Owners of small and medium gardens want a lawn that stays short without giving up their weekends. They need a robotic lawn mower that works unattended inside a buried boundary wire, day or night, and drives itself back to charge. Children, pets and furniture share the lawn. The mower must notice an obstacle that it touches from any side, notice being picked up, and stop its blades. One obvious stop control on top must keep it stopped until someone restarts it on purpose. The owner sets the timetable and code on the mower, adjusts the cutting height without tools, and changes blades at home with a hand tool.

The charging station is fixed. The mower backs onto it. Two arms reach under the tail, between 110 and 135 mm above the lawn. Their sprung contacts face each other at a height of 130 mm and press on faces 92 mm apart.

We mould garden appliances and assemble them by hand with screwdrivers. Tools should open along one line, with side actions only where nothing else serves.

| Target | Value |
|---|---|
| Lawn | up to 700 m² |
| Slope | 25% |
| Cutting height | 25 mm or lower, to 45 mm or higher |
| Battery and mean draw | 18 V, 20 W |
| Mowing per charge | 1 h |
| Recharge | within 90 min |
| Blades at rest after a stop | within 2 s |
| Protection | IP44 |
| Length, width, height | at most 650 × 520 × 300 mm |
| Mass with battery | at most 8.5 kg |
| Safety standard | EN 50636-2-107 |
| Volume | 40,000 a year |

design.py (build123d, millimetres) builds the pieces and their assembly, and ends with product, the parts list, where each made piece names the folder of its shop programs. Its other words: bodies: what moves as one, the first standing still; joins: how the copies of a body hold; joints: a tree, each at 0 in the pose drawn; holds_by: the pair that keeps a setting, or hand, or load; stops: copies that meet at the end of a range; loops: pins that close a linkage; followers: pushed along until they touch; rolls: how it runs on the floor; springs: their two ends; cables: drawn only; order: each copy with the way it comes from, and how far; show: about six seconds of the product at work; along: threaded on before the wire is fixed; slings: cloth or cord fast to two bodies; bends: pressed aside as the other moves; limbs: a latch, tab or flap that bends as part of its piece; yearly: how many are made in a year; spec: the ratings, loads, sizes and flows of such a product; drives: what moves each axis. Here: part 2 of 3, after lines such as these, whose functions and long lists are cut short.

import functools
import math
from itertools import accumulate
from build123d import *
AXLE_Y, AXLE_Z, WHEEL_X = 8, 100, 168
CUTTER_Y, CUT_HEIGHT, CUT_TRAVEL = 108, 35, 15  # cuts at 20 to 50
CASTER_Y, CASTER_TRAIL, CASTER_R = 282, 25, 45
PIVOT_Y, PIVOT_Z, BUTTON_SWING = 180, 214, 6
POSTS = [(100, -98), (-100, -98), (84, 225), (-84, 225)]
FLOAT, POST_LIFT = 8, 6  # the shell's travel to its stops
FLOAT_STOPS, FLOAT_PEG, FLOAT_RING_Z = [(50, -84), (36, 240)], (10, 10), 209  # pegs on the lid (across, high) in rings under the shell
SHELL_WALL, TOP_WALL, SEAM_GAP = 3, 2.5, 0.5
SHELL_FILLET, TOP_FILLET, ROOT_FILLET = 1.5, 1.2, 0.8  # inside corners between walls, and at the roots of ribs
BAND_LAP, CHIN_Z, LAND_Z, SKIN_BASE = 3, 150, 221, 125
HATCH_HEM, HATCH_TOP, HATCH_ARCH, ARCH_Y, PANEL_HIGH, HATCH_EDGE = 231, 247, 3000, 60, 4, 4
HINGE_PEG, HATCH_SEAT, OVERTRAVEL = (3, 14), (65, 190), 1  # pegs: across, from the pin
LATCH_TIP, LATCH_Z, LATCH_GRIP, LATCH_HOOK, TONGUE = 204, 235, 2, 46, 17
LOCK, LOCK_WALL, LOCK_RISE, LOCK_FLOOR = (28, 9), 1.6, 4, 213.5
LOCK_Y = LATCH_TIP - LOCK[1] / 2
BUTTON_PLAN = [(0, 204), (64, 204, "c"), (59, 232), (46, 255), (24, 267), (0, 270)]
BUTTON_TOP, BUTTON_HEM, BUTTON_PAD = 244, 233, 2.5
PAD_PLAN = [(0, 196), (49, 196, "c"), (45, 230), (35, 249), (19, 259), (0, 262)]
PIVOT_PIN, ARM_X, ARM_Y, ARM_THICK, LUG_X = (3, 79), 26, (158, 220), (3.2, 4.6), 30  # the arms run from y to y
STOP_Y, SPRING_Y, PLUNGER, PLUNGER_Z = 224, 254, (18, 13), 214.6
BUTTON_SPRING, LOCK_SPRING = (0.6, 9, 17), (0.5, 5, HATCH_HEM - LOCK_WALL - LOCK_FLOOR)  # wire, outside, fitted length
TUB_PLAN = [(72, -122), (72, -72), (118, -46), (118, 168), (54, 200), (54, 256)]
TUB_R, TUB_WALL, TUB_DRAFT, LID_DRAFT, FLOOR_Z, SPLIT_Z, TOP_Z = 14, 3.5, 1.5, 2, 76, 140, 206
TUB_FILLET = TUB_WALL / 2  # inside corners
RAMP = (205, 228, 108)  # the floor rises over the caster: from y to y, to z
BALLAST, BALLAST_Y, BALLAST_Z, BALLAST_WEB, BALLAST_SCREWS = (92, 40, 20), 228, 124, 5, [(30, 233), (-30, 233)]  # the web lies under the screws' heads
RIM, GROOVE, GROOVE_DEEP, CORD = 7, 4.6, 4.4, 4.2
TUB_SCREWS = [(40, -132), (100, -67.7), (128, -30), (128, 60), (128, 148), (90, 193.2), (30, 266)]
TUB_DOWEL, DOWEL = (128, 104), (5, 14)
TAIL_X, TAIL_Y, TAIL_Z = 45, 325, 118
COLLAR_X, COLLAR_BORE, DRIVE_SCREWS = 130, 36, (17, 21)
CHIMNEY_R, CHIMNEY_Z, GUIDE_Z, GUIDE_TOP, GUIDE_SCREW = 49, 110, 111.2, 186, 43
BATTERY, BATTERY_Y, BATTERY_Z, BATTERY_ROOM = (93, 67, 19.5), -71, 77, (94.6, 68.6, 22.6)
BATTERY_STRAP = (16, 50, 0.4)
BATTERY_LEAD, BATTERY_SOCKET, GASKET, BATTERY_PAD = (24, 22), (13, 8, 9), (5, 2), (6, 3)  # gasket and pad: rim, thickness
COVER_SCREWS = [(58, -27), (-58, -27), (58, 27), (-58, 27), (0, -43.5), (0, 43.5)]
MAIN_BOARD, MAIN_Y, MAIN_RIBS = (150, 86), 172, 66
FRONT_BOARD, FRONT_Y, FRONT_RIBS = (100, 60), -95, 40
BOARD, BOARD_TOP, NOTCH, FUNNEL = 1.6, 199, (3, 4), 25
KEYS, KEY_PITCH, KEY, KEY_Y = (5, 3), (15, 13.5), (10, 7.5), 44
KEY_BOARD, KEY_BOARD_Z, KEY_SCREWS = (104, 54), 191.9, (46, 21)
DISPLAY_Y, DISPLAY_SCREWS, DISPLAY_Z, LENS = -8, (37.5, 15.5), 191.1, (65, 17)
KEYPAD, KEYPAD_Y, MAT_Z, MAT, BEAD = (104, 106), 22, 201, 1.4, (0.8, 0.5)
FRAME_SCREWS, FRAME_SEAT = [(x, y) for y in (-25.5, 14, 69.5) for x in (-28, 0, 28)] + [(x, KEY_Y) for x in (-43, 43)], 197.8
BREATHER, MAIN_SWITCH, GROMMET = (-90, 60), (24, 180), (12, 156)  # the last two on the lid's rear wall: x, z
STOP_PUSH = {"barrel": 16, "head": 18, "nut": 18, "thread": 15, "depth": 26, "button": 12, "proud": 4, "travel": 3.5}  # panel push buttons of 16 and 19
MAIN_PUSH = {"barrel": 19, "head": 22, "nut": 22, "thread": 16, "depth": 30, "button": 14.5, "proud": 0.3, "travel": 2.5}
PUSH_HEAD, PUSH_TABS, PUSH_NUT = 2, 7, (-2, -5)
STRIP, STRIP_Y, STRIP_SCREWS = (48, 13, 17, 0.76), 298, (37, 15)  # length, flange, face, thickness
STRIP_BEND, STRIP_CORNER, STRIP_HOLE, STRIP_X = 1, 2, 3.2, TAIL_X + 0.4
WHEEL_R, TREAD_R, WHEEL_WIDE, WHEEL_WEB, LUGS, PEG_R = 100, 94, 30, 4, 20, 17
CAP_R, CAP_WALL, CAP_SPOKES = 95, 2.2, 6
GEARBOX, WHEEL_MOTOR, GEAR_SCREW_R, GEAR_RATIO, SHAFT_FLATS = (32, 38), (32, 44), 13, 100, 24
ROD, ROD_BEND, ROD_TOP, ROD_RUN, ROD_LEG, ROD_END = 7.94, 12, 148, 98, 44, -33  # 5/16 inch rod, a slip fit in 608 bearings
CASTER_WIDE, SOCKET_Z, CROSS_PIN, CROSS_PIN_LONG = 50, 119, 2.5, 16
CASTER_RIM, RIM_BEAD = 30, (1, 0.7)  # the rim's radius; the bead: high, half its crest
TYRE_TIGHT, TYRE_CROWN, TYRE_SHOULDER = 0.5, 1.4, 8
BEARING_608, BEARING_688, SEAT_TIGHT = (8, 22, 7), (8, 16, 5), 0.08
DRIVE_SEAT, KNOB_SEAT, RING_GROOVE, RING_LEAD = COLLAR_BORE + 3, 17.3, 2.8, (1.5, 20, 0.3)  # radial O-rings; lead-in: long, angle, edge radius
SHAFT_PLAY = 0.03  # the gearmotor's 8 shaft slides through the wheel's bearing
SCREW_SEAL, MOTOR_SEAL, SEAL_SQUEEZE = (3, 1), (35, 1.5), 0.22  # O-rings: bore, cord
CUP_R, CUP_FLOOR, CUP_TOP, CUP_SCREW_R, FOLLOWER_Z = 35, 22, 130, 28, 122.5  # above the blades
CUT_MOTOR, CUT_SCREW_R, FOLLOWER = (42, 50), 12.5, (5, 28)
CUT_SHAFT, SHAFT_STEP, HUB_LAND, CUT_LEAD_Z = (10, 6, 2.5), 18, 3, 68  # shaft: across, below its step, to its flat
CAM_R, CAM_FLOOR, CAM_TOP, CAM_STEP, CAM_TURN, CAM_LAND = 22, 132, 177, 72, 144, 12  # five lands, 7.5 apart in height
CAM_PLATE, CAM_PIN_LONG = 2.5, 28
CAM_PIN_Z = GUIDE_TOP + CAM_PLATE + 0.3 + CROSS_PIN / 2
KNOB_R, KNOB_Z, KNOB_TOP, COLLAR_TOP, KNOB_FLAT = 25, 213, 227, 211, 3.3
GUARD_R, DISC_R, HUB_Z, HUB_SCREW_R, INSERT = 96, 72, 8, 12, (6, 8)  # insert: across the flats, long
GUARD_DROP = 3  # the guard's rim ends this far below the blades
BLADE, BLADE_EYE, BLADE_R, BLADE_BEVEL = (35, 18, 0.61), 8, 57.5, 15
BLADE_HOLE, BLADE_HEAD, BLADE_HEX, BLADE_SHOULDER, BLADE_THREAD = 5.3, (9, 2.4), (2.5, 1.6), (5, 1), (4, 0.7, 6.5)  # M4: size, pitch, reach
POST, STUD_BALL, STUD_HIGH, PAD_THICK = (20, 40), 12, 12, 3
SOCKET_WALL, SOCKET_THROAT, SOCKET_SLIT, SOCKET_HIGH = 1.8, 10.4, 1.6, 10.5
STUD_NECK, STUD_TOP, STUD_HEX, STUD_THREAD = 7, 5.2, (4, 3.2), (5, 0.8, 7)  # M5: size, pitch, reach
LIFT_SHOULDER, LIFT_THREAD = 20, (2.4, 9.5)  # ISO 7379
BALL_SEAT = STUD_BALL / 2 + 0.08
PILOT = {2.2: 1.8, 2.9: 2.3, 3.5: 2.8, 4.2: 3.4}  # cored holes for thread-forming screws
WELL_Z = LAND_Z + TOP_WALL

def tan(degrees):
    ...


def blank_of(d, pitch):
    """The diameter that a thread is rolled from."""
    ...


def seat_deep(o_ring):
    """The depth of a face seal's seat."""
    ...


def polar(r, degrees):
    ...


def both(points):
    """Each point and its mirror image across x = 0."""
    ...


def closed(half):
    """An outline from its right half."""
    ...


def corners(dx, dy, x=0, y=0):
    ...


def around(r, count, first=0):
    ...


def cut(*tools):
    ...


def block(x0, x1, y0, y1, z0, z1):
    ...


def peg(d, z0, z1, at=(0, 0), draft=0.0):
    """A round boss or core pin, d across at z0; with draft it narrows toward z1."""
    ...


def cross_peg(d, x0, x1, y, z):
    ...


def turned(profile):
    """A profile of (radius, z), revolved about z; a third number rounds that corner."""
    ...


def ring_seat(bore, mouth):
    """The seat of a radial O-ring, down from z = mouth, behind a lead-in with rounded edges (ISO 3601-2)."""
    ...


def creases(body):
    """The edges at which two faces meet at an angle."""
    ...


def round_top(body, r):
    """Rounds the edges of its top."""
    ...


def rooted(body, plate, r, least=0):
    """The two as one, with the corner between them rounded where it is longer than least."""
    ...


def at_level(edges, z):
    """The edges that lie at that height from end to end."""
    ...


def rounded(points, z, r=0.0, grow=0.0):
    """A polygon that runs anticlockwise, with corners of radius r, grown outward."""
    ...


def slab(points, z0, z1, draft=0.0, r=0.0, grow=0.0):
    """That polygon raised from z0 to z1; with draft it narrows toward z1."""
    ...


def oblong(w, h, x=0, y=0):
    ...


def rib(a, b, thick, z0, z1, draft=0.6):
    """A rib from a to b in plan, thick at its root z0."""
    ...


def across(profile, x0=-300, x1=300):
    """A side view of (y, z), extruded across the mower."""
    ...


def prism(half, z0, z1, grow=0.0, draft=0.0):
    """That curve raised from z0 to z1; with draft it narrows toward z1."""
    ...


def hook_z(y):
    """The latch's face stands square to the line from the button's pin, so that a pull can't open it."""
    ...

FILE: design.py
def make_stop_button():
    """It rocks back on its pin, which lies ahead of the whole pad. Its ribs open the stop switch at 3 degrees, and its catch frees hatch and lock at 4.5."""
    front, ceiling, (toe, heel) = BUTTON_PLAN[0][1], BUTTON_TOP + BUTTON_PAD - TOP_WALL, ARM_Y
    under_hatch, foot, face = HATCH_HEM - OVERTRAVEL - 0.5, PIVOT_Z - 4.5, lambda y: (y, hook_z(y) + 0.3)
    arm = [(toe, WELL_Z), (PIVOT_Y - 6, WELL_Z), (PIVOT_Y - 5, foot), (PIVOT_Y + 6, foot), (front + 2, PIVOT_Z + 2), (heel, BUTTON_HEM), (heel + 0.3, ceiling + 0.5),
           (front + 2.5, ceiling + 0.5), (front + 1.2, BUTTON_HEM), (front, BUTTON_HEM), (front - 0.6, under_hatch), (PIVOT_Y - 8, under_hatch), (toe + 0.3, WELL_Z + 3)]
    with BuildPart() as button:
        add([block(-70, 70, front - 5, 280, BUTTON_HEM - 1, BUTTON_TOP), prism(PAD_PLAN, BUTTON_TOP - 1, BUTTON_TOP + BUTTON_PAD, -1, 30)])
        add(prism(BUTTON_PLAN, BUTTON_HEM, 250, 0, 6), mode=Mode.INTERSECT)
        fillet([e for e in button.edges() if abs((e @ 0.5).Z - BUTTON_TOP) < 0.01 and (e @ 0.5).Y > PAD_PLAN[-1][1]], HATCH_EDGE)
        inside = prism(BUTTON_PLAN, BUTTON_HEM - 1, 250, 0.1 - TOP_WALL, 6)
        room = inside & (block(-70, 70, front - 5, 280, BUTTON_HEM - 2, BUTTON_TOP - TOP_WALL) + prism(PAD_PLAN, BUTTON_TOP - TOP_WALL - 1, ceiling, -2.5, 30))
        cut(room.fillet(TOP_FILLET, [*at_level(creases(room), ceiling), *(e for e in at_level(creases(room), BUTTON_TOP - TOP_WALL) if (e @ 0.5).Y > PAD_PLAN[-1][1])]))
        nose = face(LATCH_TIP - LATCH_GRIP)
        add(across([nose, face(front + 1), (front + 2, BUTTON_TOP - 1), (nose[0] + 0.1, nose[1] + 0.8)]) & slab(oblong(LOCK[0], 20, 0, front), BUTTON_HEM, BUTTON_TOP, 2))  # the catch
        cut(across([face(front - 1), (front - 1, under_hatch), face(front + 5)]) & slab(oblong(LOCK[0] + 4, 20, 0, front), under_hatch - 1, BUTTON_TOP, 2))
        half = ARM_THICK[0] / 2  # the arms' toes stop its rise; they thicken inward, toward the pin
        plan = [(ARM_X + half, toe - 2), (ARM_X + half, heel + 2), (ARM_X - half, heel + 2), (ARM_X - half, front - 2), (ARM_X + half - ARM_THICK[1], PIVOT_Y + 6), (ARM_X + half - ARM_THICK[1], toe - 2)]
        arms = Part() + [across(arm) & slab(side, ceiling + 1, foot - 1, 0.6) for side in (plan, [(-x, y) for x, y in plan[::-1]])]
        add(rooted(button.part, arms, ROOT_FILLET), mode=Mode.REPLACE)
        wide, long = PLUNGER  # this grid covers the switch wherever the shell has floated to
        bars = Part() + [rib((-wide / 2, y), (wide / 2, y), 2, ceiling + 0.5, PLUNGER_Z) for y in (STOP_Y - long / 2, STOP_Y, STOP_Y + long / 2)]
        grid = bars + rib((0, STOP_Y - long / 2), (0, STOP_Y + long / 2), 2, ceiling + 0.5, PLUNGER_Z)
        grid = grid.fillet(ROOT_FILLET, [e for e in grid.edges() if e.length > wide and abs(e.center().X) < 2])
        add(rooted(button.part, grid, ROOT_FILLET), mode=Mode.REPLACE)
        add(peg(BUTTON_SPRING[1] + 1, ceiling + 0.5, WELL_Z + BUTTON_SPRING[2], (0, SPRING_Y), 1) - peg(4, 230, ceiling, (0, SPRING_Y), 1))
        add(peg(BUTTON_SPRING[1] - 2.2, WELL_Z + BUTTON_SPRING[2], WELL_Z + BUTTON_SPRING[2] - 2.5, (0, SPRING_Y), 5) - peg(4, 230, ceiling, (0, SPRING_Y), 1))
        cut(cross_peg(PIVOT_PIN[0] + 0.2, -30, 30, PIVOT_Y, PIVOT_Z))
    return button.part


def make_button_lock():
    """The shut hatch holds it down. When the catch lets go it lifts the hatch and stands in the catch's way, so that STOP stays down until the hatch is shut."""
    plan, (wide, long), shoulder, ceiling = oblong(*LOCK, 0, LOCK_Y), LOCK, LAND_Z - LOCK_RISE, HATCH_HEM - LOCK_WALL
    bore, face = long - 2 * LOCK_WALL, lambda y: (y, hook_z(y) - 0.3)
    horns = [(LOCK_Y - long, shoulder), (LATCH_TIP + 1, shoulder), face(LATCH_TIP + 1), face(LATCH_TIP - 1.5), (LOCK_Y + 1.2, face(LATCH_TIP - 1.5)[1]), (LOCK_Y + 0.8, HATCH_HEM), (LOCK_Y - long, HATCH_HEM)]
    with BuildPart() as lock:
        add(slab(plan, shoulder, 240, 0.6, 1) & across(horns))
        cut(slab(oblong(TONGUE + 2, 20, 0, LOCK_Y), HATCH_HEM, 240, -8))
        add(slab(plan, shoulder - 2, shoulder, 1, 1, 1.5))
        cell = wide / 2 - 2 * LOCK_WALL - bore / 2
        cut(peg(bore, shoulder - 2, ceiling, (0, LOCK_Y), 0.6), *(slab(oblong(cell, bore, side * (wide / 2 - LOCK_WALL - cell / 2), LOCK_Y), shoulder - 2, ceiling, 0.6, 0.8) for side in (1, -1)))
    return lock.part


def coil_spring(wire, outside, fitted):
    return ring(outside - 2 * wire, outside, fitted)


def make_button_spring():
    return coil_spring(*BUTTON_SPRING)


def make_lock_spring():
    return coil_spring(*LOCK_SPRING)


# ---- Shell posts ----
def make_ball_stud():
    """Screws into the top of a post; z = 0 is its shoulder."""
    (d, pitch, reach), top = STUD_THREAD, STUD_HIGH + STUD_TOP
    with BuildPart() as stud:
        add([peg(d, -pitch, -reach), peg(blank_of(d, pitch), 0, -pitch), peg(STUD_NECK, 0, STUD_HIGH)])
        with Locations((0, 0, STUD_HIGH)):
            Sphere(STUD_BALL / 2)
        cut(peg(STUD_BALL, top, 30), slab(around(STUD_HEX[0] / math.sqrt(3), 6), top - STUD_HEX[1], 30))
    return stud.part


def make_snap_socket():
    """Its two hooks snap into the shell. Its four fingers snap over the ball, and let it go at about 65 N. z = 0 is the ball's centre."""
    root, foot, grip, throat = SOCKET_HIGH - 4.5, -6, SOCKET_HIGH + PAD_THICK + 0.05, SOCKET_THROAT / 2
    lip, outside = -math.sqrt(BALL_SEAT ** 2 - throat ** 2), 2 * (BALL_SEAT + SOCKET_WALL) + 0.1
    hook = [(7, root), (10.5, root), (11, grip), (11.8, grip), (11.8, grip + 0.6), (10.5, grip + 3.4), (9.8, grip + 3.4), (9.3, root + 2), (7, root + 2)]  # it leans out by 4 degrees
    with BuildPart() as socket:
        add([peg(outside, root, SOCKET_HIGH, draft=0.6), peg(outside, root, foot, draft=0.6)])
        add([across([(side * y, z) for y, z in hook], -5, 5) & slab(oblong(8, 30), root, 20, 0.6) for side in (1, -1)])
        cut(Solid.make_sphere(BALL_SEAT, angle2=0), peg(2 * BALL_SEAT, 0, SOCKET_HIGH + 1, draft=-0.6), peg(2 * throat, lip, foot - 1, draft=-30))
        cut(*(rib(polar(2, a), polar(10, a), SOCKET_SLIT + 1, foot - 1, root - 0.4, 3) for a in (45, 135, 225, 315)))
    return socket.part


# ---- Chassis ----
TUB = closed(TUB_PLAN)


def side_x(z):
    """The outside of the tub's side wall at that height."""
    return TUB_PLAN[2][0] - (SPLIT_Z - z) * tan(TUB_DRAFT)


def tub(d):
    """The lower chassis' body, thinned by d; its floor rises over the caster."""
    y0, y1, high = RAMP
    with BuildPart() as body:
        add(slab(TUB, SPLIT_Z + d, FLOOR_Z + d, TUB_DRAFT, TUB_R, d * (tan(TUB_DRAFT) - 1)))
        cut(across([(y0 - 0.55 * d, FLOOR_Z + d), (y0 - 0.55 * d, 60), (300, 60), (300, high + d), (y1 - 0.55 * d, high + d)]))
        fillet([e for e in body.edges().filter_by(Axis.X) if y0 - TUB_WALL < e.center().Y < y1 + 1], 8)
        fillet([e for e in creases(body.part) if (e @ 0.5).Z < high + d + 1], TUB_FILLET if d else TUB_WALL)
    return body.part


def board_rib(x, y, z0, z1, seat, lead):
    """A rib across a standing board, notched down (or up) to its seat; the notch opens as a funnel over the last of it."""
    slot, way = oblong(6, BOARD + 0.2, x, y), math.copysign(1, z1 - z0)
    return rib((x, y - 11), (x, y + 11), 2.8, z0, z1) - slab(slot, seat, z1 + way, -0.6) - slab(slot, z1 - way * lead, z1 + way, -FUNNEL)


def drive_collar(side):
    """The collar and four screw bosses for a wheel drive; a slide forms them."""
    wall, out = side_x(FLOOR_Z) - 1.5, Plane((0, AXLE_Y, AXLE_Z), (0, 0, -side), (side, 0, 0))
    with BuildPart() as collar:
        add([peg(COLLAR_BORE + 8.5, wall, COLLAR_X, draft=1), *(peg(8, wall, COLLAR_X, p, 1) for p in corners(*DRIVE_SCREWS))])
        add([rib((0.7 * x, 0.7 * y), (x, y), 2.4, wall, COLLAR_X - 2) for x, y in corners(*DRIVE_SCREWS)])
    return out * collar.part


def drive_bores(side):
    out = Plane((0, AXLE_Y, AXLE_Z), (0, 0, -side), (side, 0, 0))
    holes = [peg(COLLAR_BORE + 0.3, COLLAR_X + 1, 105, draft=0.6), ring_seat(DRIVE_SEAT, COLLAR_X)]  # the seat squeezes the O-ring by 20% onto the flange's spigot
    return [out * hole for hole in (*holes, *(peg(PILOT[3.5], COLLAR_X + 0.1, COLLAR_X - 12.5, p, 0.5) for p in corners(*DRIVE_SCREWS)))]


@functools.cache
def lower_tub():
    """The lower chassis without what the two slides form."""
    floor, lug, roof, lift_stop = FLOOR_Z + TUB_WALL, SPLIT_Z - TUB_WALL, FLOOR_Z + BATTERY_ROOM[2], SPLIT_Z - LIFT_SHOULDER + POST_LIFT
    (fx, fy), (rx, ry), tail = POSTS[0], POSTS[2], oblong(2 * TAIL_X, TAIL_Y - 230, 0, (TAIL_Y + 230) / 2)
    guide, cover, strips = corners(GUIDE_SCREW, GUIDE_SCREW, 0, CUTTER_Y), [(x, BATTERY_Y + y) for x, y in COVER_SCREWS], corners(*STRIP_SCREWS, 0, STRIP_Y)
    with BuildPart() as low:
        add(slab(tail, SPLIT_Z, TAIL_Z, 1, 6) - round_top(slab(tail, lug, TAIL_Z - 1, -1, 6, -3.4), TUB_FILLET))  # the tail, which is also the grip
        add(rooted(tub(0) & block(-200, 200, -200, 300, 0, SPLIT_Z - 1), slab(TUB, SPLIT_Z, SPLIT_Z - 8, TUB_DRAFT, TUB_R, RIM), TUB_FILLET))
        for side in (1, -1):
            add([slab(oblong(60, 62, side * (fx - 16), fy + 17), SPLIT_Z, lug, 1, 13), slab(oblong(60, 62, side * (rx - 16), ry - 17), SPLIT_Z, lug, 1, 13)])
            add([rib((side * 60, fy), (side * fx, fy), 2.6, lug + 1, lift_stop + 0.5), rib((side * fx, -50), (side * fx, fy), 2.6, lug + 1, lift_stop + 0.5)])
            add([rib((side * 40, ry + 9), (side * (rx + 8), ry + 9), 2.6, lug + 1, lug - 12), rib((side * (rx + 8), 170), (side * (rx + 8), ry + 9), 2.6, lug + 1, lug - 12)])
        add([*(peg(13, lug + 1, lift_stop, p, 1) for p in POSTS[:2]), *(peg(9, SPLIT_Z, SPLIT_Z - 18, p, 1) for p in both([*TUB_SCREWS, TUB_DOWEL])), *(peg(6.6, lug + 1, lug - 9, p, 1) for p in strips)])
        add([peg(28.6, lug + 1, SOCKET_Z, (0, CASTER_Y), 1), rib((0, 245), (0, TAIL_Y - 2), 2.6, lug + 1, SOCKET_Z + 2), rib((2 - TAIL_X, strips[0][1]), (TAIL_X - 2, strips[0][1]), 2.6, lug + 1, SOCKET_Z + 2)])
        groove = slab(TUB, SPLIT_Z + 0.1, SPLIT_Z - GROOVE_DEEP, 1.5, TUB_R, GROOVE + 0.1) - slab(TUB, SPLIT_Z - GROOVE_DEEP - 1, SPLIT_Z + 1, 1.5, TUB_R, 0.05)
        cut(tub(TUB_WALL), groove.fillet(ROOT_FILLET, at_level(groove.edges(), SPLIT_Z - GROOVE_DEEP)))
        add([peg(2 * CHIMNEY_R + 9, floor - 1, CHIMNEY_Z, (0, CUTTER_Y), 1.5), slab(oblong(*BATTERY_ROOM[:2], 0, BATTERY_Y), floor - 1, roof + TUB_WALL, 1, 2, TUB_WALL)])
        fillet(at_level(creases(low.part), floor), TUB_FILLET)
        add([*(peg(8.6, floor - 1, GUIDE_Z, p, 1) for p in guide), *(peg(7.6, floor - 1, FLOOR_Z + 15, p, 1) for p in cover)])
        add([peg(10, RAMP[2] + TUB_WALL - 1, BALLAST_Z, p, 1) for p in BALLAST_SCREWS])
        add([board_rib(x, MAIN_Y, floor - 1, BOARD_TOP - MAIN_BOARD[1] + 16, BOARD_TOP - MAIN_BOARD[1] + NOTCH[1], 2) for x in (MAIN_RIBS, -MAIN_RIBS)])
        add([board_rib(x, FRONT_Y, roof + 1, BOARD_TOP - FRONT_BOARD[1] + 16, BOARD_TOP - FRONT_BOARD[1] + NOTCH[1], 2) for x in (FRONT_RIBS, -FRONT_RIBS)])
        add(rooted(low.part, Part() + [rib((-115, y), (115, y), 2.6, floor - 0.5, floor + 10) for y in (40, CUTTER_Y)], ROOT_FILLET), mode=Mode.REPLACE)
        cut(peg(2 * CHIMNEY_R + 1.8, FLOOR_Z - 1, CHIMNEY_Z + 1, (0, CUTTER_Y), 1.5), round_top(slab(oblong(*BATTERY_ROOM[:2], 0, BATTERY_Y), FLOOR_Z - 1, roof, 1, 2), TOP_FILLET))
        cut(slab(oblong(*BATTERY_SOCKET[:2], BATTERY_LEAD[0], BATTERY_Y + BATTERY_LEAD[1]), roof + 5, roof - 1, 1, 1, 2.5))
        cut(*(peg(DOWEL[0] + 0.2, SPLIT_Z + 0.1, SPLIT_Z - DOWEL[1] - 1.5, p, 1) for p in both([TUB_DOWEL])))
        cut(*(peg(PILOT[4.2], SPLIT_Z + 0.1, SPLIT_Z - 15.5, p, 0.5) for p in both(TUB_SCREWS)), *(peg(PILOT[2.9], SPLIT_Z + 0.1, SPLIT_Z - 10.5, p, 0.5) for p in strips))
        cut(*(peg(PILOT[3.5], GUIDE_Z + 0.1, GUIDE_Z - 13, p, 0.5) for p in guide), *(peg(3.8, FLOOR_Z - 1, GUIDE_Z - 15.5, p, 1) for p in guide))
        cut(*(peg(PILOT[3.5], FLOOR_Z - 0.1, FLOOR_Z + 12.5, p, 0.5) for p in cover))
        cut(*(peg(PILOT[4.2], BALLAST_Z + 0.1, BALLAST_Z - 12.5, p, 0.5) for p in BALLAST_SCREWS))
        cut(*(peg(6.55, lift_stop - 0.1, SPLIT_Z + 1, p, 0.55) for p in POSTS[:2]), *(peg(5.5, SPLIT_Z + 1, lug - 1, p, 1) for p in POSTS[2:]))
        bore, wide = (BEARING_608[1] - SEAT_TIGHT) / 2, BEARING_608[2]
        cut(Pos(0, CASTER_Y) * turned([(0, SOCKET_Z), (bore + 0.5, SOCKET_Z), (bore, SOCKET_Z + 0.5), (bore, SOCKET_Z + wide), (9.7, SOCKET_Z + wide), (9.8, SPLIT_Z - wide), (bore, SPLIT_Z - wide), (bore, SPLIT_Z - 0.5), (bore + 0.5, SPLIT_Z), (0, SPLIT_Z)]))
    return low.part


def make_lower_chassis():
    with BuildPart() as low:
        add([lower_tub(), drive_collar(1), drive_collar(-1)])
        cut(*drive_bores(1), *drive_bores(-1))
    return low.part


def lid(d):
    """The upper chassis' body, thinned by d; its front leans back under the nose."""
    with BuildPart() as body:
        add(slab(TUB, SPLIT_Z - d, TOP_Z - d, LID_DRAFT, TUB_R, d * (tan(LID_DRAFT) - 1)))
        cut(across([(1.1 * d - 126, 158), (1.1 * d - 101, 210), (-150, 210), (-150, 158)]))
        fillet([e for e in creases(body.part) if (e @ 0.5).Z > SPLIT_Z], TUB_WALL + TUB_FILLET - d)
    return body.part


def key_places():
    return [(KEY_PITCH[0] * (i - (KEYS[0] - 1) / 2), KEY_Y + KEY_PITCH[1] * (j - (KEYS[1] - 1) / 2)) for j in range(KEYS[1]) for i in range(KEYS[0])]


def rear_wall(x, z):
    """A place on the outside of the lid's rear wall, with z pointing out of it."""
    return Pos(x, TUB_PLAN[-1][1] - (z - SPLIT_Z) * tan(LID_DRAFT), z) * Rot(LID_DRAFT - 90, 0, 0)


def rear_pins():
    """The core pins of the main switch's hole and the grommets'."""
    holes = [(MAIN_PUSH["barrel"] + 0.4, MAIN_SWITCH), *((6.4, p) for p in both([GROMMET]))]
    return [rear_wall(*p) * Rot(-LID_DRAFT, 0, 0) * peg(d, -TUB_WALL - 1, 80, draft=-0.6) for d, p in holes]


def upper_tub():
    """The upper chassis without the holes in its rear wall."""
    ceiling, axis = TOP_Z - TUB_WALL, (0, CUTTER_Y)
    keys, display = corners(*KEY_SCREWS, 0, KEY_Y), corners(*DISPLAY_SCREWS, 0, DISPLAY_Y)
    with BuildPart() as top:
        add([rooted(lid(0) & block(-200, 200, -200, 300, SPLIT_Z + 1, 300), slab(TUB, SPLIT_Z, SPLIT_Z + TUB_WALL, LID_DRAFT, TUB_R, RIM), TUB_FILLET), *(slab(oblong(11, 11, *p), SPLIT_Z, SPLIT_Z + TUB_WALL, 1, 3.5) for p in both([*TUB_SCREWS, TUB_DOWEL]))])
        add([peg(DOWEL[0], SPLIT_Z, SPLIT_Z - DOWEL[1], p, 4) for p in both([TUB_DOWEL])])  # they enter before the ribs meet the boards
        add(slab(TUB, SPLIT_Z + 1, SPLIT_Z - 1.5, 0, TUB_R, GROOVE / 2 + 1) - slab(TUB, SPLIT_Z + 2, SPLIT_Z - 3, 0, TUB_R, GROOVE / 2 - 1))  # the tongue that presses the seal
        cut(lid(TUB_WALL))
        add([*(peg(6.2, ceiling + 1, KEY_BOARD_Z + BOARD, p, 1) for p in keys), *(peg(5, ceiling + 1, DISPLAY_Z, p, 1) for p in display), *(peg(5, ceiling + 1, FRAME_SEAT, p, 1) for p in FRAME_SCREWS), peg(23, TOP_Z - 1, COLLAR_TOP, axis, 1)])
        add([board_rib(side * x, y, ceiling + 1, BOARD_TOP - 12, BOARD_TOP + 0.5, 8) & lid(1) for side in (1, -1) for x, y in ((MAIN_RIBS - 12, MAIN_Y), (FRONT_RIBS, FRONT_Y))])
        add([rib((-114, y), (114, y), 2.4, ceiling + 0.5, ceiling - 8) for y in (84, 136)])
        add([peg(FLOAT_PEG[0], TOP_Z, TOP_Z + FLOAT_PEG[1], p, 1) for p in both(FLOAT_STOPS)])
        cut(*(peg(FLOAT_PEG[0] - 5, ceiling - 1, TOP_Z + FLOAT_PEG[1] - 2.5, p, 1) for p in both(FLOAT_STOPS)), peg(18, ceiling - 1, ceiling + 3, axis, 30))
        cut(*(peg(PILOT[2.9], KEY_BOARD_Z + BOARD - 0.1, TOP_Z - 2, p, 0.5) for p in keys), *(peg(PILOT[2.2], DISPLAY_Z - 0.1, ceiling - 1, p, 0.5) for p in display))
        cut(*(peg(PILOT[2.2], FRAME_SEAT - 0.1, TOP_Z - 1.5, p, 0.5) for p in FRAME_SCREWS))
        cut(*(peg(4.7, SPLIT_Z + 4, SPLIT_Z - 1, p, 1) for p in both(TUB_SCREWS)), peg(14.5, COLLAR_TOP + 1, ceiling - 1, axis, 0.6), Pos(*axis) * ring_seat(KNOB_SEAT, COLLAR_TOP))
        cut(*(slab(oblong(*KEY, *p), ceiling - 1, TOP_Z + 1, -1, 2, 0.3) for p in key_places()), slab(oblong(*LENS, 0, DISPLAY_Y), ceiling - 1, TOP_Z + 1, -1, 2, 0.3))
        cut(peg(STOP_PUSH["barrel"] + 0.2, TOP_Z, ceiling - 1, (0, STOP_Y), -1))
        cut(peg(8, TOP_Z + 0.1, ceiling - 1, BREATHER, 0.6))
        cut(*(Pos(*axis) * Rot(0, 0, CAM_STEP * k) * block(-0.6, 0.6, KNOB_R + 2, KNOB_R + 7, TOP_Z - 0.5, TOP_Z + 1) for k in range(-2, 3)))  # the ticks of the five heights
    return top.part


def make_upper_chassis():
    with BuildPart() as top:
        add(upper_tub())
        cut(*rear_pins())
    return top.part


def make_chassis_seal():
    path = rounded(TUB, SPLIT_Z - GROOVE_DEEP + CORD / 2, TUB_R, GROOVE / 2 + 0.05)
    with BuildPart() as cord:
        with BuildSketch(Plane(path @ 0, z_dir=path % 0)):
            Circle(CORD / 2)
        sweep(path=path)
    return cord.part


def make_battery_cover():
    """z = 0 is the chassis' underside."""
    screws, (w, h, _), top = COVER_SCREWS, BATTERY_ROOM, BATTERY_Z - FLOOR_Z
    with BuildPart() as cover:
        add(slab(oblong(2 * screws[0][0] + 12, 2 * screws[-1][1] + 11), -1.4, -4.4, 2, 12))
        add(slab(oblong(w, h), -2, top, 1, 2, -0.2) - slab(oblong(w, h), -3, top + 1, -1, 3, -2.2))  # locates the gasket
        add([*(peg(8, -2, 0, p) for p in screws), *(rib((x, 1 - h / 2), (x, h / 2 - 1), 2, -2, top) for x in (-20, 20))])
        cut(*(peg(3.9, -5, 1, p, 1) for p in screws))
    return cover.part


def make_battery_gasket():
    with BuildPart() as gasket:
        with BuildSketch():
            RectangleRounded(BATTERY_ROOM[0] + 2 * GASKET[0], BATTERY_ROOM[1] + 2 * GASKET[0], 6)
            RectangleRounded(BATTERY_ROOM[0], BATTERY_ROOM[1], 2, mode=Mode.SUBTRACT)
        extrude(amount=GASKET[1])
    return gasket.part


def make_battery_pad():
    """A frame of foam in the bay's roof; the pack squeezes it by 30%."""
    (w, h, _), (rim, thick) = BATTERY, BATTERY_PAD
    with BuildPart() as pad:
        with BuildSketch():
            RectangleRounded(w, h, 4)
            RectangleRounded(w - 2 * rim, h - 2 * rim, 2, mode=Mode.SUBTRACT)
        extrude(amount=thick)
    return pad.part


def make_keymat():
    """Carries the 15 keys, each on a thin web; two beads seal round keys and window. z = 0 is its underside."""
    field = oblong((KEYS[0] - 1) * KEY_PITCH[0] + KEY[0], (KEYS[1] - 1) * KEY_PITCH[1] + KEY[1], 0, KEY_Y)
    bead = lambda opening: slab(opening, 1, MAT + BEAD[1], r=2, grow=2 + BEAD[0]) - slab(opening, 0, 3, r=2, grow=2)
    with BuildPart() as mat:
        add([slab(oblong(*KEYPAD, 0, KEYPAD_Y), 0, MAT, r=4), bead(field), bead(oblong(*LENS, 0, DISPLAY_Y))])
        cut(*(slab(oblong(*KEY, *p), -1, MAT - 0.6, r=2, grow=1) for p in key_places()))
        add([*(slab(oblong(*KEY, *p), 1, 7, 2, 2) for p in key_places()), *(peg(4, 1, -2.3, p, 3) for p in key_places())])
        cut(slab(oblong(*LENS, 0, DISPLAY_Y), -1, 3, r=2, grow=0.2), *keypad_holes(-1, 3), *(peg(5.5, -1, 3, p) for p in FRAME_SCREWS))
    return mat.part


def keypad_holes(z0, z1):
    return [*(peg(6.7, z0, z1, p, 1) for p in corners(*KEY_SCREWS, 0, KEY_Y)), *(peg(5.5, z0, z1, p, 1) for p in corners(*DISPLAY_SCREWS, 0, DISPLAY_Y))]


def make_keypad_frame():
    """Clear: it is the display's window, and presses the keymat against the deck until its eleven cups seat. z = 0 is its top."""
    seat = FRAME_SEAT - MAT_Z
    with BuildPart() as frame:
        add([slab(oblong(*KEYPAD, 0, KEYPAD_Y), 0, -2, r=4), slab(oblong(*LENS, 0, DISPLAY_Y), -1, TOP_Z - MAT_Z - 0.2, 2, 2)])
        add([peg(8.4, -1, seat - 2, p, 1) for p in FRAME_SCREWS])
        cut(slab(oblong(*LENS, 0, DISPLAY_Y), -3, TOP_Z - MAT_Z - 2.2, 2, 3, -1.9), *(slab(oblong(*KEY, *p), -3, 1, r=2, grow=1) for p in key_places()), *keypad_holes(1, -3))
        cut(*(peg(5.5, 1, seat, p, 1) for p in FRAME_SCREWS), *(peg(2.5, 0, seat - 3, p) for p in FRAME_SCREWS))
    return frame.part


def make_charging_strip():
    """An angle of plated brass. Its flange lies on z = 0 toward -x, and its face hangs down at x = 0."""
    long, flange, face, t = STRIP
    with BuildPart() as strip:
        with BuildSketch(Plane.XZ):
            Polygon((-flange, 0), (0, 0), (0, -face), (t, -face), (t, t), (-flange, t), align=None)
        extrude(amount=long / 2, both=True)
        fillet([e for e in strip.edges().filter_by(Axis.Y) if abs(e.center().X) + abs(e.center().Z) < 0.01], STRIP_BEND)
        fillet(strip.edges().filter_by(Axis.Y).sort_by(lambda e: e.center().X + e.center().Z)[-1], STRIP_BEND + t)
        fillet([e for e in strip.edges().filter_by(Axis.Z) if e.center().X < 1 - flange] + [e for e in strip.edges().filter_by(Axis.X) if e.center().Z < 1 - face], STRIP_CORNER)
        cut(*(peg(STRIP_HOLE, -1, 2, (STRIP_SCREWS[0] - STRIP_X, y)) for y in (STRIP_SCREWS[1], -STRIP_SCREWS[1])))
    return strip.part


def make_ballast():
    """A steel bar that keeps the caster down in braking and in backing uphill. z = 0 is its underside."""
    wide, long, high = BALLAST
    with BuildPart() as bar:
        add(slab(oblong(wide, long), 0, high))
        cut(*(peg(d, z, high + 1, (x, y - BALLAST_Y)) for x, y in BALLAST_SCREWS for d, z in ((4.8, -1), (9.5, BALLAST_WEB))))
    return bar.part


def bare_board(size, ribs=None, holes=()):
    with BuildPart() as board:
        with BuildSketch():
            Rectangle(*size)
            if ribs:
                with Locations((ribs, -size[1] / 2), (-ribs, -size[1] / 2)):
                    Rectangle(NOTCH[0], 2 * NOTCH[1], mode=Mode.SUBTRACT)  # astride the chassis' ribs
            for hole in holes:
                with Locations(hole):
                    Circle(1.6, mode=Mode.SUBTRACT)
        extrude(amount=BOARD)
    return board.part


def make_main_board():
    return bare_board(MAIN_BOARD, MAIN_RIBS)


def make_front_board():
    return bare_board(FRONT_BOARD, FRONT_RIBS)


def make_interface_board():
    return bare_board(KEY_BOARD, holes=corners(*KEY_SCREWS))


# ---- Wheel drives: z runs outward along the axle ----
def make_drive_flange():
    """Carries the gearmotor, the wheel's bearing and its seal. z = 0 lies on the chassis' collar."""
    seat, spigot, step, lead = (BEARING_688[1] - SEAT_TIGHT) / 2, COLLAR_BORE / 2 - 0.1, DRIVE_SEAT / 2 - 0.2, RING_LEAD[0]
    with BuildPart() as flange:
        add(slab(oblong(2 * DRIVE_SCREWS[0] + 11, 2 * DRIVE_SCREWS[1] + 11), 0, 3, 1, 5.5))
        add([peg(20.4, 2, 14, draft=1), turned([(GEARBOX[0] / 2 + 0.1, 1), (step, 1), (step, -lead), (spigot, -lead), (spigot, -lead - 4), (spigot - 0.5, -lead - 7), (GEARBOX[0] / 2 + 0.25, -lead - 7)])])  # the spigot's step pushes the O-ring past the lead-in
        add([Rot(0, 0, a) * rib((9, 0), (20, 0), 2, 2, 8) for a in (0, 90, 180, 270)])
        cut(turned([(0, -1), (6.5, -1), (6.5, 3), (seat, 3), (seat, 8), (seat + 0.06, 13.4), (seat + 0.6, 14), (0, 14)]))
        cut(*(peg(3.9, -1, 4, p) for p in corners(*DRIVE_SCREWS)), *(peg(3.3, -1, 4, p) for p in around(GEAR_SCREW_R, 4, 45)))
        cut(*(peg(SCREW_SEAL[0] + 2.4 * SCREW_SEAL[1], -1, seat_deep(SCREW_SEAL), p) for p in around(GEAR_SCREW_R, 4, 45)))
    return flange.part


def make_wheel_hub():
    """Sits on the shaft's two flats."""
    face, start, shoulder = -WHEEL_WEB / 2, COLLAR_X + 16 - WHEEL_X, COLLAR_X + SHAFT_FLATS - WHEEL_X
    with BuildPart() as hub:
        add([peg(2 * PEG_R + 12, face - 3.5, face, draft=1), peg(14, face - 3, start, draft=1), peg(14, face - 1, CAP_WALL - face - 0.1, draft=1)])
        add([*(peg(7, face - 1, -face - 0.2, p, 1) for p in around(PEG_R, 3)), *(Rot(0, 0, a) * rib((6, 0), (PEG_R + 3, 0), 2.2, face - 3, face - 12) for a in (60, 180, 300))])
        cut(peg(8.1, shoulder, start - 1, draft=-0.55), peg(8.05, shoulder, 6, draft=-0.52) & slab(oblong(6.03, 10), shoulder, 6, -0.52), *(peg(3, face - 4, -face - 2.2, p, 1) for p in around(PEG_R, 3)))
    return hub.part

def make_drive_wheel():
    half, web = WHEEL_WIDE / 2, WHEEL_WEB / 2
    with BuildPart() as wheel:
        add(turned([(7.1, -web), (TREAD_R - 4.2, -web), (TREAD_R - 3.9, -half), (TREAD_R - 0.4, -half), (TREAD_R, 0), (TREAD_R - 0.4, half), (TREAD_R - 3.9, half), (TREAD_R - 4.2, web), (7.2, web)]))
        lug = lambda way: slab([(TREAD_R - 2, -2.6), (WHEEL_R, -1.6), (WHEEL_R, 1.6), (TREAD_R - 2, 2.6)], 0, way * (half - 0.5), 1)
        add([Rot(0, 0, 180 / LUGS * k) * lug((-1) ** k) for k in range(2 * LUGS)])  # two staggered rows
        cut(*(turned([(TREAD_R + 0.5, way * half), (WHEEL_R + 1, way * (half - 3.5)), (WHEEL_R + 1, way * half)]) for way in (1, -1)))  # their ends slope, clear of the floating shell
        add([Rot(0, 0, 60 * k + 30) * rib((PEG_R + 9, 0), (TREAD_R - 2, 0), 2.6, way * (web - 1), way * (half - 4)) for k in range(6) for way in (1, -1)])
        cut(*(peg(7.3, -3, 3, p, 1) for p in around(PEG_R, 3)))
    return wheel.part


def make_hubcap():
    """A light dish with raised spokes; the wheel nut clamps it in its well."""
    foot, rim, crown_z = WHEEL_WEB / 2, WHEEL_WIDE / 2 + 0.2, WHEEL_WIDE / 2 + 2
    face = lambda d: [(17, crown_z + d), (CAP_R - 6, rim + 1 + d)]
    with BuildPart() as cap:
        add(turned([(7.1, foot), (14, foot), (*face(0)[0], TOP_FILLET), face(0)[1], (CAP_R - 2, rim), (CAP_R, rim), (CAP_R - 0.02, rim + 1.6), *face(CAP_WALL)[::-1], (15.2, crown_z + CAP_WALL), (12.2, foot + CAP_WALL, TOP_FILLET), (7.15, foot + CAP_WALL)]))
        relief = turned([*face(1), *face(CAP_WALL + 1)[::-1]])
        add([Rot(0, 0, 360 / CAP_SPOKES * k + 12) * (relief & slab([(22, -5), (CAP_R - 11, -19), (CAP_R - 11, 19), (22, 5)], rim, crown_z + 5, 10, 3)) for k in range(CAP_SPOKES)])
    return cap.part


# ---- Caster ----
def caster_path():
    """The rod's corners from its top: stem, arm, leg and axle."""
    leg = (ROD_LEG, CASTER_TRAIL)
    return [Vector(0, 0, ROD_TOP), Vector(0, 0, ROD_RUN), Vector(*leg, ROD_RUN), Vector(*leg, CASTER_R), Vector(ROD_END, CASTER_TRAIL, CASTER_R)]


STEM_PINS = (SPLIT_Z + 1.6 + CROSS_PIN / 2 + 0.1, SOCKET_Z - 1.6 - CROSS_PIN / 2)
AXLE_PINS = [side * (CASTER_WIDE / 2 + 1.6 + CROSS_PIN / 2 + 0.05) for side in (1, -1)]


def make_caster_rod():
    with BuildPart() as rod:
        with BuildLine() as path:
            FilletPolyline(*caster_path(), radius=ROD_BEND)
        with BuildSketch(Plane.XY.offset(ROD_TOP)):
            Circle(ROD / 2)
        sweep(path=path.line)
        arm = math.degrees(math.atan2(caster_path()[2].Y, caster_path()[2].X))
        cut(*(Rot(0, 0, arm) * cross_peg(CROSS_PIN, -5, 5, 0, z) for z in STEM_PINS), *(peg(CROSS_PIN, CASTER_R - 5, CASTER_R + 5, (x, CASTER_TRAIL)) for x in AXLE_PINS))
    return rod.part


def rim_line(r):
    """The seat of the caster's tyre, from its bead to one side."""
    (high, crest), half = RIM_BEAD, CASTER_WIDE / 2
    return [(r + high, 0), (r + high - crest * tan(1), crest), (r, crest + high), (r - half * tan(0.6), half)]


def make_caster_wheel():
    half, seat = CASTER_WIDE / 2, (BEARING_608[1] - SEAT_TIGHT) / 2
    inner = [(CASTER_RIM - 2.9, half), (CASTER_RIM - 3.2, 1.7), (14.1, 1.7), (13.8, half), (seat + 0.6, half), (seat + 0.05, half - 0.5), (seat - 0.01, half - BEARING_608[2]), (9.9, half - BEARING_608[2])]
    with BuildPart() as wheel:
        with BuildSketch(Plane.XZ):
            with BuildLine():
                Polyline(*rim_line(CASTER_RIM), *inner, (9.7, 0))
                mirror(about=Plane.XZ)
            make_face()
        revolve(axis=Axis.Z)
    return wheel.part


def make_caster_tyre():
    """Solid rubber, stretched over the rim's bead. Its weight keeps the tail down when the mower backs up a slope."""
    half, seat = CASTER_WIDE / 2, rim_line(CASTER_RIM - TYRE_TIGHT)
    edge = (CASTER_R - TYRE_CROWN, half)
    with BuildPart() as tyre:
        with BuildSketch(Plane.XZ) as section:
            with BuildLine():
                Polyline(*seat, edge)
                TangentArc((CASTER_R, 0), edge, tangent=(0, 1))
                mirror(about=Plane.XZ)
            make_face()
            fillet(section.vertices().filter_by(lambda v: v.X > CASTER_RIM and abs(v.Y) > half - 0.01), TYRE_SHOULDER)
        revolve(axis=Axis.Z)
    return tyre.part


# ---- Cutter: z = 0 is the blades' underside ----
def make_motor_cup():
    """Holds the cutter motor and slides in the guide; its key keeps it from turning and carries the follower pin."""
    wall, floor, screws = 2.5, CUP_FLOOR + 3, around(CUP_SCREW_R, 4, 45)
    top = CUP_R + (CUP_TOP - CUP_FLOOR) * tan(0.52)
    with BuildPart() as cup:
        add(turned([(7, CUP_FLOOR), (17, CUP_FLOOR, 0.5), (17.2, 14), (18.8, 14), (19, CUP_FLOOR, 0.5), (CUP_R - 3.2, CUP_FLOOR), (CUP_R - 3.2, CUP_FLOOR + 1), (CUP_R, CUP_FLOOR + 1), (top, CUP_TOP), (top - wall, CUP_TOP), (CUP_R - wall, floor, wall / 2), (7, floor)]))
        add([slab(oblong(7.5, 10, CUP_R + 3, 0), CUP_TOP, CUP_TOP - 14, 0.6), *(peg(6.6, floor - 1, floor + 12, p, 1) for p in screws)])
        cut(*(peg(PILOT[3.5], CUP_FLOOR - 0.1, floor + 10, p, 0.5) for p in screws), *(peg(3.3, CUP_FLOOR - 1, floor + 1, p) for p in around(CUT_SCREW_R, 4)))
        cut(Pos(0, 0, floor - seat_deep(MOTOR_SEAL)) * ring(MOTOR_SEAL[0] - 0.2, MOTOR_SEAL[0] + 2.6 * MOTOR_SEAL[1], 2))  # the groove of the motor's O-ring
        cut(across([(-3.5, CUT_LEAD_Z), (3.5, CUT_LEAD_Z), (7, CUP_TOP + 1), (-7, CUP_TOP + 1)], -40, -28))  # the cable's way out; its sides lean 3 degrees
        cut(cross_peg(FOLLOWER[0] - 0.06, 25, 45, 0, FOLLOWER_Z))
    return cup.part


def guide_bore(z):
    return CUP_R + 0.25 + (z - (CUT_HEIGHT - CUT_TRAVEL) - CUP_FLOOR) * tan(0.52)


def make_cutter_guide():
    """Guides the motor cup and clamps the bellows to the chassis. Its z is the mower's."""
    bore, screws, stop = guide_bore, corners(GUIDE_SCREW, GUIDE_SCREW), CUT_HEIGHT - CUT_TRAVEL + CUP_TOP - 14
    with BuildPart() as guide:
        add(turned([(bore(GUIDE_Z), GUIDE_Z), (CHIMNEY_R + 5, GUIDE_Z), (CHIMNEY_R + 5, GUIDE_Z + 3), (bore(GUIDE_Z) + 3.5, GUIDE_Z + 3, 1.6), (bore(GUIDE_TOP) + 2.2, GUIDE_TOP), (bore(GUIDE_TOP) + 0.6, GUIDE_TOP), (bore(GUIDE_TOP - 1), GUIDE_TOP - 1)]))
        add([Rot(0, 0, 45 + 90 * k) * slab(oblong(20, 12, GUIDE_SCREW * math.sqrt(2) - 4, 0), GUIDE_Z, GUIDE_Z + 3, r=5.5) for k in range(4)])
        gusset = across([(bore(GUIDE_Z) + 1.5, GUIDE_Z + 2), (CHIMNEY_R + 4, GUIDE_Z + 2), (bore(GUIDE_Z) + 1.5, GUIDE_Z + 50)], -2, 2) & rib((0, 30), (0, 60), 2.6, GUIDE_Z, GUIDE_Z + 52)
        add(rooted(guide.part, Part() + [Rot(0, 0, a) * gusset for a in (60, 120, 240, 300)], ROOT_FILLET), mode=Mode.REPLACE)
        cut(*(peg(3.9, GUIDE_Z - 1, GUIDE_Z + 4, p) for p in screws))
        cut(across([(-5.15, stop), (5.15, stop), (5.6, GUIDE_TOP + 1), (-5.6, GUIDE_TOP + 1)], 30, 45), across([(-4.5, GUIDE_Z + 5), (4.5, GUIDE_Z + 5), (5.2, GUIDE_TOP + 1), (-5.2, GUIDE_TOP + 1)], -45, -30))
    return guide.part


def make_cam_bearing():
    """Caps the guide and ties its two halves together. It centres the cam, which hangs on it by a cross pin until the knob is on."""
    rim, top, hem = guide_bore(GUIDE_TOP) + 2.55, GUIDE_TOP + CAM_PLATE, GUIDE_TOP - 4
    with BuildPart() as cap:
        add(turned([(10.7, top), (10.75, GUIDE_TOP + 0.5), (11.2, GUIDE_TOP), (rim, GUIDE_TOP), (rim + 0.05, hem + 0.8), (rim + 0.8, hem), (rim + 2.1, hem), (rim + 2, top)]))
    return cap.part


def make_bellows():
    """Thin, deeply folded and of 50 Shore A, so that the cutter's own weight draws it out."""
    folds, foot, head, half = 5, CUP_FLOOR, CHIMNEY_Z - CUT_HEIGHT, 0.9
    inner, outer = CUP_R + 2.2, CHIMNEY_R - 2
    side = lambda d: [((inner, outer)[k % 2] + d, foot + 4 + (head - foot - 7) * k / (2 * folds - 1)) for k in range(2 * folds)]
    collar = [(outer + half, head), (CHIMNEY_R + 3.4, head), (CHIMNEY_R + 3.4, head + 1.5), (outer - half, head + 1.5)]
    with BuildPart() as bellows:
        add(turned([(CUP_R - 3, foot), (inner + half, foot), *side(half), *collar, *side(-half)[::-1], (inner - half, foot + 1.25), (CUP_R - 3, foot + 1.25)]))
    return bellows.part


def cam_z(angle):
    """The cam's edge under the follower pin when the knob is turned by angle: a level land at each of the five settings, and straight ramps of 19 degrees between them."""
    step, past = divmod(angle - CAM_LAND / 2, CAM_STEP)
    return CUT_HEIGHT + FOLLOWER_Z - FOLLOWER[0] / 2 + CUT_TRAVEL * CAM_STEP / CAM_TURN * (step + min(past / (CAM_STEP - CAM_LAND), 1))


def make_height_cam():
    """A drum whose edge winds up through 30, on a stem that passes through the deck. Its z is the mower's."""
    ceiling, reach = TOP_Z - TUB_WALL - 0.3, CAM_TURN + 7.7
    ends = [-reach, *(at + way * CAM_LAND / 2 for at in range(-CAM_TURN, CAM_TURN + 1, CAM_STEP) for way in (-1, 1) if abs(at + way) < CAM_TURN), reach]

    def gap(angle):
        lean = Vector(*polar(angle / reach, -angle - 90), 0)
        low = [Vector(*polar(r, -angle), cam_z(max(1 - CAM_TURN, min(angle, CAM_TURN - 1)))) for r in (CAM_R - 6, CAM_R + 3)]
        return Wire.make_polygon([*low, *(p + lean * 0.6 + Vector(0, 0, 45) for p in low[::-1])])

    with BuildPart() as cam:
        add(turned([(8.5, CAM_FLOOR, 3), (CAM_R + 0.2, CAM_FLOOR, 3), (CAM_R - 0.25, CAM_TOP), (CAM_R - 2.65, CAM_TOP), (CAM_R - 3.1, CAM_FLOOR + 2.5, 1.3), (11, CAM_FLOOR + 2.5, 1.3), (10.3, ceiling), (7.05, ceiling), (6.97, COLLAR_TOP - 0.8), (6.5, COLLAR_TOP), (5.02, COLLAR_TOP), (4.89, KNOB_TOP - 2.7), (0, KNOB_TOP - 2.7), (0, COLLAR_TOP - 2.5), (4.4, COLLAR_TOP - 2.5, 1.3), (4.5, ceiling - 2.5, 1.3), (7.8, ceiling - 2.5, 1.3)]))
        cut(*(Solid.make_loft([gap(a + (b - a) * k / 6) for k in range(7)]) for a, b in zip(ends, ends[1:])))
        cut(cross_peg(CROSS_PIN, -CAM_R, CAM_R, 0, CAM_PIN_Z))
        cut(slab(oblong(4, 12, KNOB_FLAT + 2, 0), KNOB_Z, KNOB_TOP, -0.6), peg(PILOT[3.5], KNOB_TOP - 2.6, COLLAR_TOP, draft=0.5))  # the flat that the knob drives by
    return cam.part


def make_height_knob():
    high = KNOB_TOP - KNOB_Z
    with BuildPart() as knob:
        add([peg(2 * KNOB_R, -4, high, draft=1.5), slab([(-2.2, KNOB_R - 3), (2.2, KNOB_R - 3), (1.2, KNOB_R + 4), (-1.2, KNOB_R + 4)], -4, high - 3, 1.5)])
        cut(*(peg(12, high + 1, -5, polar(KNOB_R + 3.6, a), 3) for a in range(130, 420, 40)))
        cut(peg(2 * KNOB_R - 8, -5, high - 2.7, draft=1.5))
        add(peg(15, high - 2, 0, draft=1))
        fillet(at_level(knob.edges(), high - 2.7), 1.4)
        cut(peg(10.2, -0.1, high - 2.7, draft=0.5) - slab(oblong(4, 12, KNOB_FLAT + 2.05, 0), high, -1, 0.6), peg(3.9, high - 4, high + 1))
    return knob.part


def make_guard():
    """Its rim hangs below the blades, so that a toe or a thrown blade meets it first."""
    plate, stop = CUP_FLOOR - 3, FLOOR_Z - CUT_HEIGHT - CUT_TRAVEL - 0.4
    with BuildPart() as guard:
        with BuildSketch(Plane.XZ) as section:
            Polygon((23.5, plate), (GUARD_R - 3.5, plate), (GUARD_R - 3, -GUARD_DROP), (GUARD_R, -GUARD_DROP), (GUARD_R - 0.6, CUP_FLOOR), (23.5, CUP_FLOOR), align=None)
            fillet(section.vertices().filter_by(lambda v: v.X > 50 and v.Y > plate + 1), 8)
            fillet(section.vertices().filter_by(lambda v: v.X > 50 and abs(v.Y - plate) < 0.01), 5)
        revolve(axis=Axis.Z)
        add([Rot(0, 0, 60 * k) * rib((CHIMNEY_R + 4, 0), (GUARD_R - 10, 0), 2.2, CUP_FLOOR - 1, stop) for k in range(6)])  # they stop it under the chassis, just past the top setting
        cut(*(peg(3.9, plate - 1, CUP_FLOOR + 1, p) for p in around(CUP_SCREW_R, 4, 45)))
    return guard.part


def make_disc_hub():
    """Two parallel lands centre it on the motor's shaft, the flat drives it, and the screw clamps it against the shaft's step. Its rim makes a labyrinth with the cup's ring."""
    screws, (d, seat, flat), land, top = around(HUB_SCREW_R, 3, 60), CUT_SHAFT, HUB_Z + HUB_LAND, SHAFT_STEP + HUB_LAND
    bore = lambda z0, z1, draft: peg(seat + 0.01, z0, z1, draft=draft) & slab(oblong(10, 10, flat + 0.01 - 5), z0, z1, draft)
    with BuildPart() as hub:
        add(turned([(0, HUB_Z), (5, HUB_Z, 0.4), (5, HUB_Z - 2), (6.9, HUB_Z - 2), (6.9, HUB_Z), (22.5, HUB_Z, 3.4), (22.3, SHAFT_STEP), (20.5, SHAFT_STEP), (20.3, HUB_Z + 2.5, 1.2), (7.2, HUB_Z + 2.5, 1.2), (7, top), (0, top)]))
        add([peg(7, HUB_Z + 2, SHAFT_STEP, p, 1) for p in screws])
        cut(bore(HUB_Z - 1, land, 0), bore(land, SHAFT_STEP, -0.6), peg(d + 0.01, SHAFT_STEP, top + 1), peg(d + 0.01, top - 0.4, top + 1, draft=-45))
        cut(*(peg(PILOT[3.5], HUB_Z - 0.1, SHAFT_STEP + 0.1, p, 0.5) for p in screws))
    return hub.part


def disc_body():
    """The disc without the room of its three inserts."""
    with BuildPart() as disc:
        add(turned([(7, HUB_Z - 3), (24, HUB_Z - 3), (36, 1), (DISC_R - 3, 1), (DISC_R, 4), (DISC_R - 0.2, 9), (DISC_R - 2.6, 9), (DISC_R - 4, 4), (36.5, 4), (24.5, HUB_Z), (7, HUB_Z)]))
        add([peg(12, 3, INSERT[1] + 3, p, 1) for p in around(BLADE_R, 3)])
        cut(*(peg(3.9, 3, HUB_Z + 1, p) for p in around(HUB_SCREW_R, 3, 60)))
    return disc.part


def insert_places():
    return [Rot(0, 0, 120 * k) * Pos(BLADE_R, 0, 1) for k in range(3)]


def make_cutting_disc():
    """Moulded round the inserts: their flats take the screws' torque, and their grooves the pull."""
    with BuildPart() as disc:
        add(disc_body())
        cut(*(place * insert_body() for place in insert_places()))
    return disc.part


def make_blade():
    """Ground on both long edges, as the disc turns both ways. The pivot is its origin."""
    long, wide, thick = BLADE
    with BuildPart() as blade:
        with BuildSketch():
            with Locations((long / 2 - BLADE_EYE, 0)):
                RectangleRounded(long, wide, 0.5)
            Circle(BLADE_HOLE / 2, mode=Mode.SUBTRACT)
        extrude(amount=thick)
        cut(*(across([(s * wide / 2, 0), (s * (wide / 2 - 3), 3 * tan(BLADE_BEVEL)), (s * (wide / 2 + 1), 2), (s * (wide / 2 + 1), -tan(BLADE_BEVEL))], -20, 40) for s in (1, -1)))
    return blade.part


def blade_screw_profile(shank):
    """From the tip to the top of the head."""
    (head, high), (shoulder, long), (d, pitch, reach) = BLADE_HEAD, BLADE_SHOULDER, BLADE_THREAD
    thread = [(0, -reach), (shank / 2, -reach), (shank / 2, -long - pitch), (blank_of(d, pitch) / 2, -long - pitch), (blank_of(d, pitch) / 2, -long)]
    return [*dict.fromkeys(thread), (shoulder / 2, -long), (shoulder / 2, 0), (head / 2, 0), (head / 2, high - 0.9), (head / 2 - 0.9, high), (0, high)]


def make_blade_screw():
    """A shoulder screw. z = 0 is the head's bearing face; the shank points to -z."""
    with BuildPart() as screw:
        add(turned(blade_screw_profile(BLADE_THREAD[0])))
        cut(slab(around(BLADE_HEX[0] / math.sqrt(3), 6), BLADE_HEAD[1] - BLADE_HEX[1], 3))
    return screw.part


# ---- Bought parts, drawn to their outside sizes ----
def ring(bore, outside, high):
    with BuildPart() as part:
        with BuildSketch():
            Circle(outside / 2)
            Circle(bore / 2, mode=Mode.SUBTRACT)
        extrude(amount=high)
    return part.part


def pin(d, long):
    with BuildPart() as part:
        add(peg(d, 0, long))
        chamfer(part.edges().filter_by(GeomType.CIRCLE), d / 10)
    return part.part


def pan_screw(d, long, head, high, pointed):
    with BuildPart() as screw:
        tip = [(d / 2, 0.8 * d - long), (d / 10, -long)] if pointed else [(d / 2, -long)]
        add(turned([(0, high), (0.34 * head, high), (head / 2, 0.55 * high), (head / 2, 0), (d / 2, 0), *tip, (0, -long)]))
        cut(slab(oblong(0.55 * head, 0.22 * d), 0.4 * high, high + 1), slab(oblong(0.22 * d, 0.55 * head), 0.4 * high, high + 1))
    return screw.part


def tapping_screw(d, long):
    return pan_screw(d, long, round(1.9 * d, 1), 0.83 * d, True)


def race(sizes, outer):
    """One ring of a ball bearing; balls and seals are drawn with the outer, and lie below its faces."""
    bore, outside, wide = sizes
    land, lip = (bore + (outside - bore) * share for share in (0.32, 0.8))
    if not outer:
        return ring(bore, land, wide)
    with BuildPart() as part:
        add(ring(land + 0.2, outside, wide))
        cut(peg(lip, 0, 0.3), peg(lip, wide, wide - 0.3))
    return part.part


def make_shaft_seal():
    """8 x 16 x 5, its rubber rim as moulded. The rim stands on the bearing's outer ring."""
    with BuildPart() as seal:
        add(turned([(7.2, 0), (8.15, 0), (8.15, 5), (4.6, 5), (4 - SHAFT_PLAY / 2, 3.6), (4 - SHAFT_PLAY / 2, 1.2), (5.4, 0.6), (5.4, 3.4), (7.2, 3.4)]))
    return seal.part


def make_gearmotor():
    with BuildPart() as motor:
        add([peg(GEARBOX[0], 0, -GEARBOX[1]), peg(WHEEL_MOTOR[0] - 1, -GEARBOX[1], -GEARBOX[1] - WHEEL_MOTOR[1])])
        cut(peg(8.1, 1, -12), *(peg(3, 1, -7, p) for p in around(GEAR_SCREW_R, 4, 45)))
    return motor.part


def make_gearmotor_shaft():
    flats, end = SHAFT_FLATS, WHEEL_X - COLLAR_X + WHEEL_WEB / 2 + CAP_WALL - 0.3
    with BuildPart() as shaft:
        add([peg(8 - SHAFT_PLAY, -12, flats), peg(8 - SHAFT_PLAY, flats, end) & block(-3, 3, -5, 5, 0, 60), peg(6, end, end + 9.5)])
    return shaft.part


def make_wheel_nut():
    with BuildPart() as nut:
        add([slab(around(10 / math.sqrt(3), 6), 0, 5.2), peg(9.6, 4, 7)])
        cut(peg(6, -1, 8))
    return nut.part


def make_cutter_motor():
    with BuildPart() as motor:
        add(peg(CUT_MOTOR[0], 0, CUT_MOTOR[1]))
        chamfer(motor.edges().sort_by(Axis.Z)[-1], 2)
        cut(peg(CUT_SHAFT[0] + 0.1, -1, 30), *(peg(3, -1, 7, p) for p in around(CUT_SCREW_R, 4)))
    return motor.part


def make_cutter_shaft():
    """z = 0 is the motor's face."""
    (d, seat, flat), end, shoulder = CUT_SHAFT, HUB_Z - CUP_FLOOR - 3 + 0.2, SHAFT_STEP - CUP_FLOOR - 3
    with BuildPart() as shaft:
        add([peg(d, 30, shoulder), peg(seat, shoulder, end) & block(-seat, flat, -seat, seat, -30, 0)])
        cut(peg(3, end - 1, end + 10))
    return shaft.part


def make_post():
    with BuildPart() as post:
        add(peg(POST[0], 0, POST[1] - 2))
        cut(peg(5, -1, 11), peg(9, POST[1], POST[1] - 8))
    return post.part


def make_post_plate():
    """The tapped steel plate that is bonded to the post's upper end; z = 0 is its top."""
    with BuildPart() as plate:
        add([peg(POST[0], 0, -2), peg(9, 0, -8)])
        cut(peg(5, 1, -9), peg(5.3, 1, -0.9))
    return plate.part


def make_lift_screw():
    """ISO 7379 shoulder screw 6 x 20, M5; z = 0 is the shoulder's end and the thread points to +z."""
    with BuildPart() as screw:
        add([peg(5, *LIFT_THREAD), peg(3.86, 0, LIFT_THREAD[0]), peg(6, 0, -LIFT_SHOULDER), peg(10, -LIFT_SHOULDER, -LIFT_SHOULDER - 4.5)])
        cut(slab(around(3 / math.sqrt(3), 6), -LIFT_SHOULDER - 2.1, -LIFT_SHOULDER - 5))
    return screw.part


def make_battery():
    """With the keyed socket that its lead plugs into, and the strap that pulls it out of its bay."""
    wide, long, thick = BATTERY_STRAP
    loop = lambda d: across([(d - long / 2, 1), (8 + 2 * d - long / 2, d - 2), (long / 2 - 8 - 2 * d, d - 2), (long / 2 - d, 1)], -wide / 2, wide / 2)
    with BuildPart() as pack:
        add(slab(oblong(*BATTERY[:2]), 0, BATTERY[2]))
        fillet(pack.edges().filter_by(Axis.Y), 7)
        add(slab(oblong(*BATTERY_SOCKET[:2], *BATTERY_LEAD), BATTERY[2], BATTERY[2] + BATTERY_SOCKET[2], r=1))
        add(loop(0) - loop(thick))
    return pack.part


def make_display():
    with BuildPart() as lcd:
        add([slab(oblong(80, 36), -1.6, 0), slab(oblong(71.3, 24.3), 0, 7.6)])
        cut(slab(oblong(64.5, 16), 7.1, 8), *(peg(2.5, -2, 1, p) for p in corners(*DISPLAY_SCREWS)))
    return lcd.part


def make_switch(size):
    """A panel push button; z = 0 is its head's underside."""
    barrel, head, thread, depth = size["barrel"] / 2, size["head"] / 2, size["thread"], size["depth"]
    with BuildPart() as body:
        add(turned([(0, PUSH_HEAD), (head - 0.8, PUSH_HEAD), (head, PUSH_HEAD - 0.8), (head, 0), (barrel, 0), (barrel, -thread), (barrel - 1, -thread), (barrel - 1, -depth), (0, -depth)]))
        add([slab(oblong(0.5, 2.8, x), 1 - depth, -depth - PUSH_TABS) for x in (-barrel / 2, 0, barrel / 2)])
        cut(peg(size["button"] + 0.2, PUSH_HEAD, -0.6 - size["travel"]))
    return body.part


def make_switch_button(size):
    with BuildPart() as button:
        add(peg(size["button"], -0.5, PUSH_HEAD + size["proud"]))
        fillet(button.edges().sort_by(Axis.Z)[-1], 0.25)
    return button.part


def make_switch_nut(size):
    with BuildPart() as nut:
        add(slab(around(size["nut"] / math.sqrt(3), 6), *PUSH_NUT))
        cut(peg(size["barrel"] + 0.08, 0, -8))
    return nut.part


def make_o_ring(bore, cord):
    with BuildPart() as o_ring:
        Torus((bore + cord) / 2, cord / 2)
    return o_ring.part
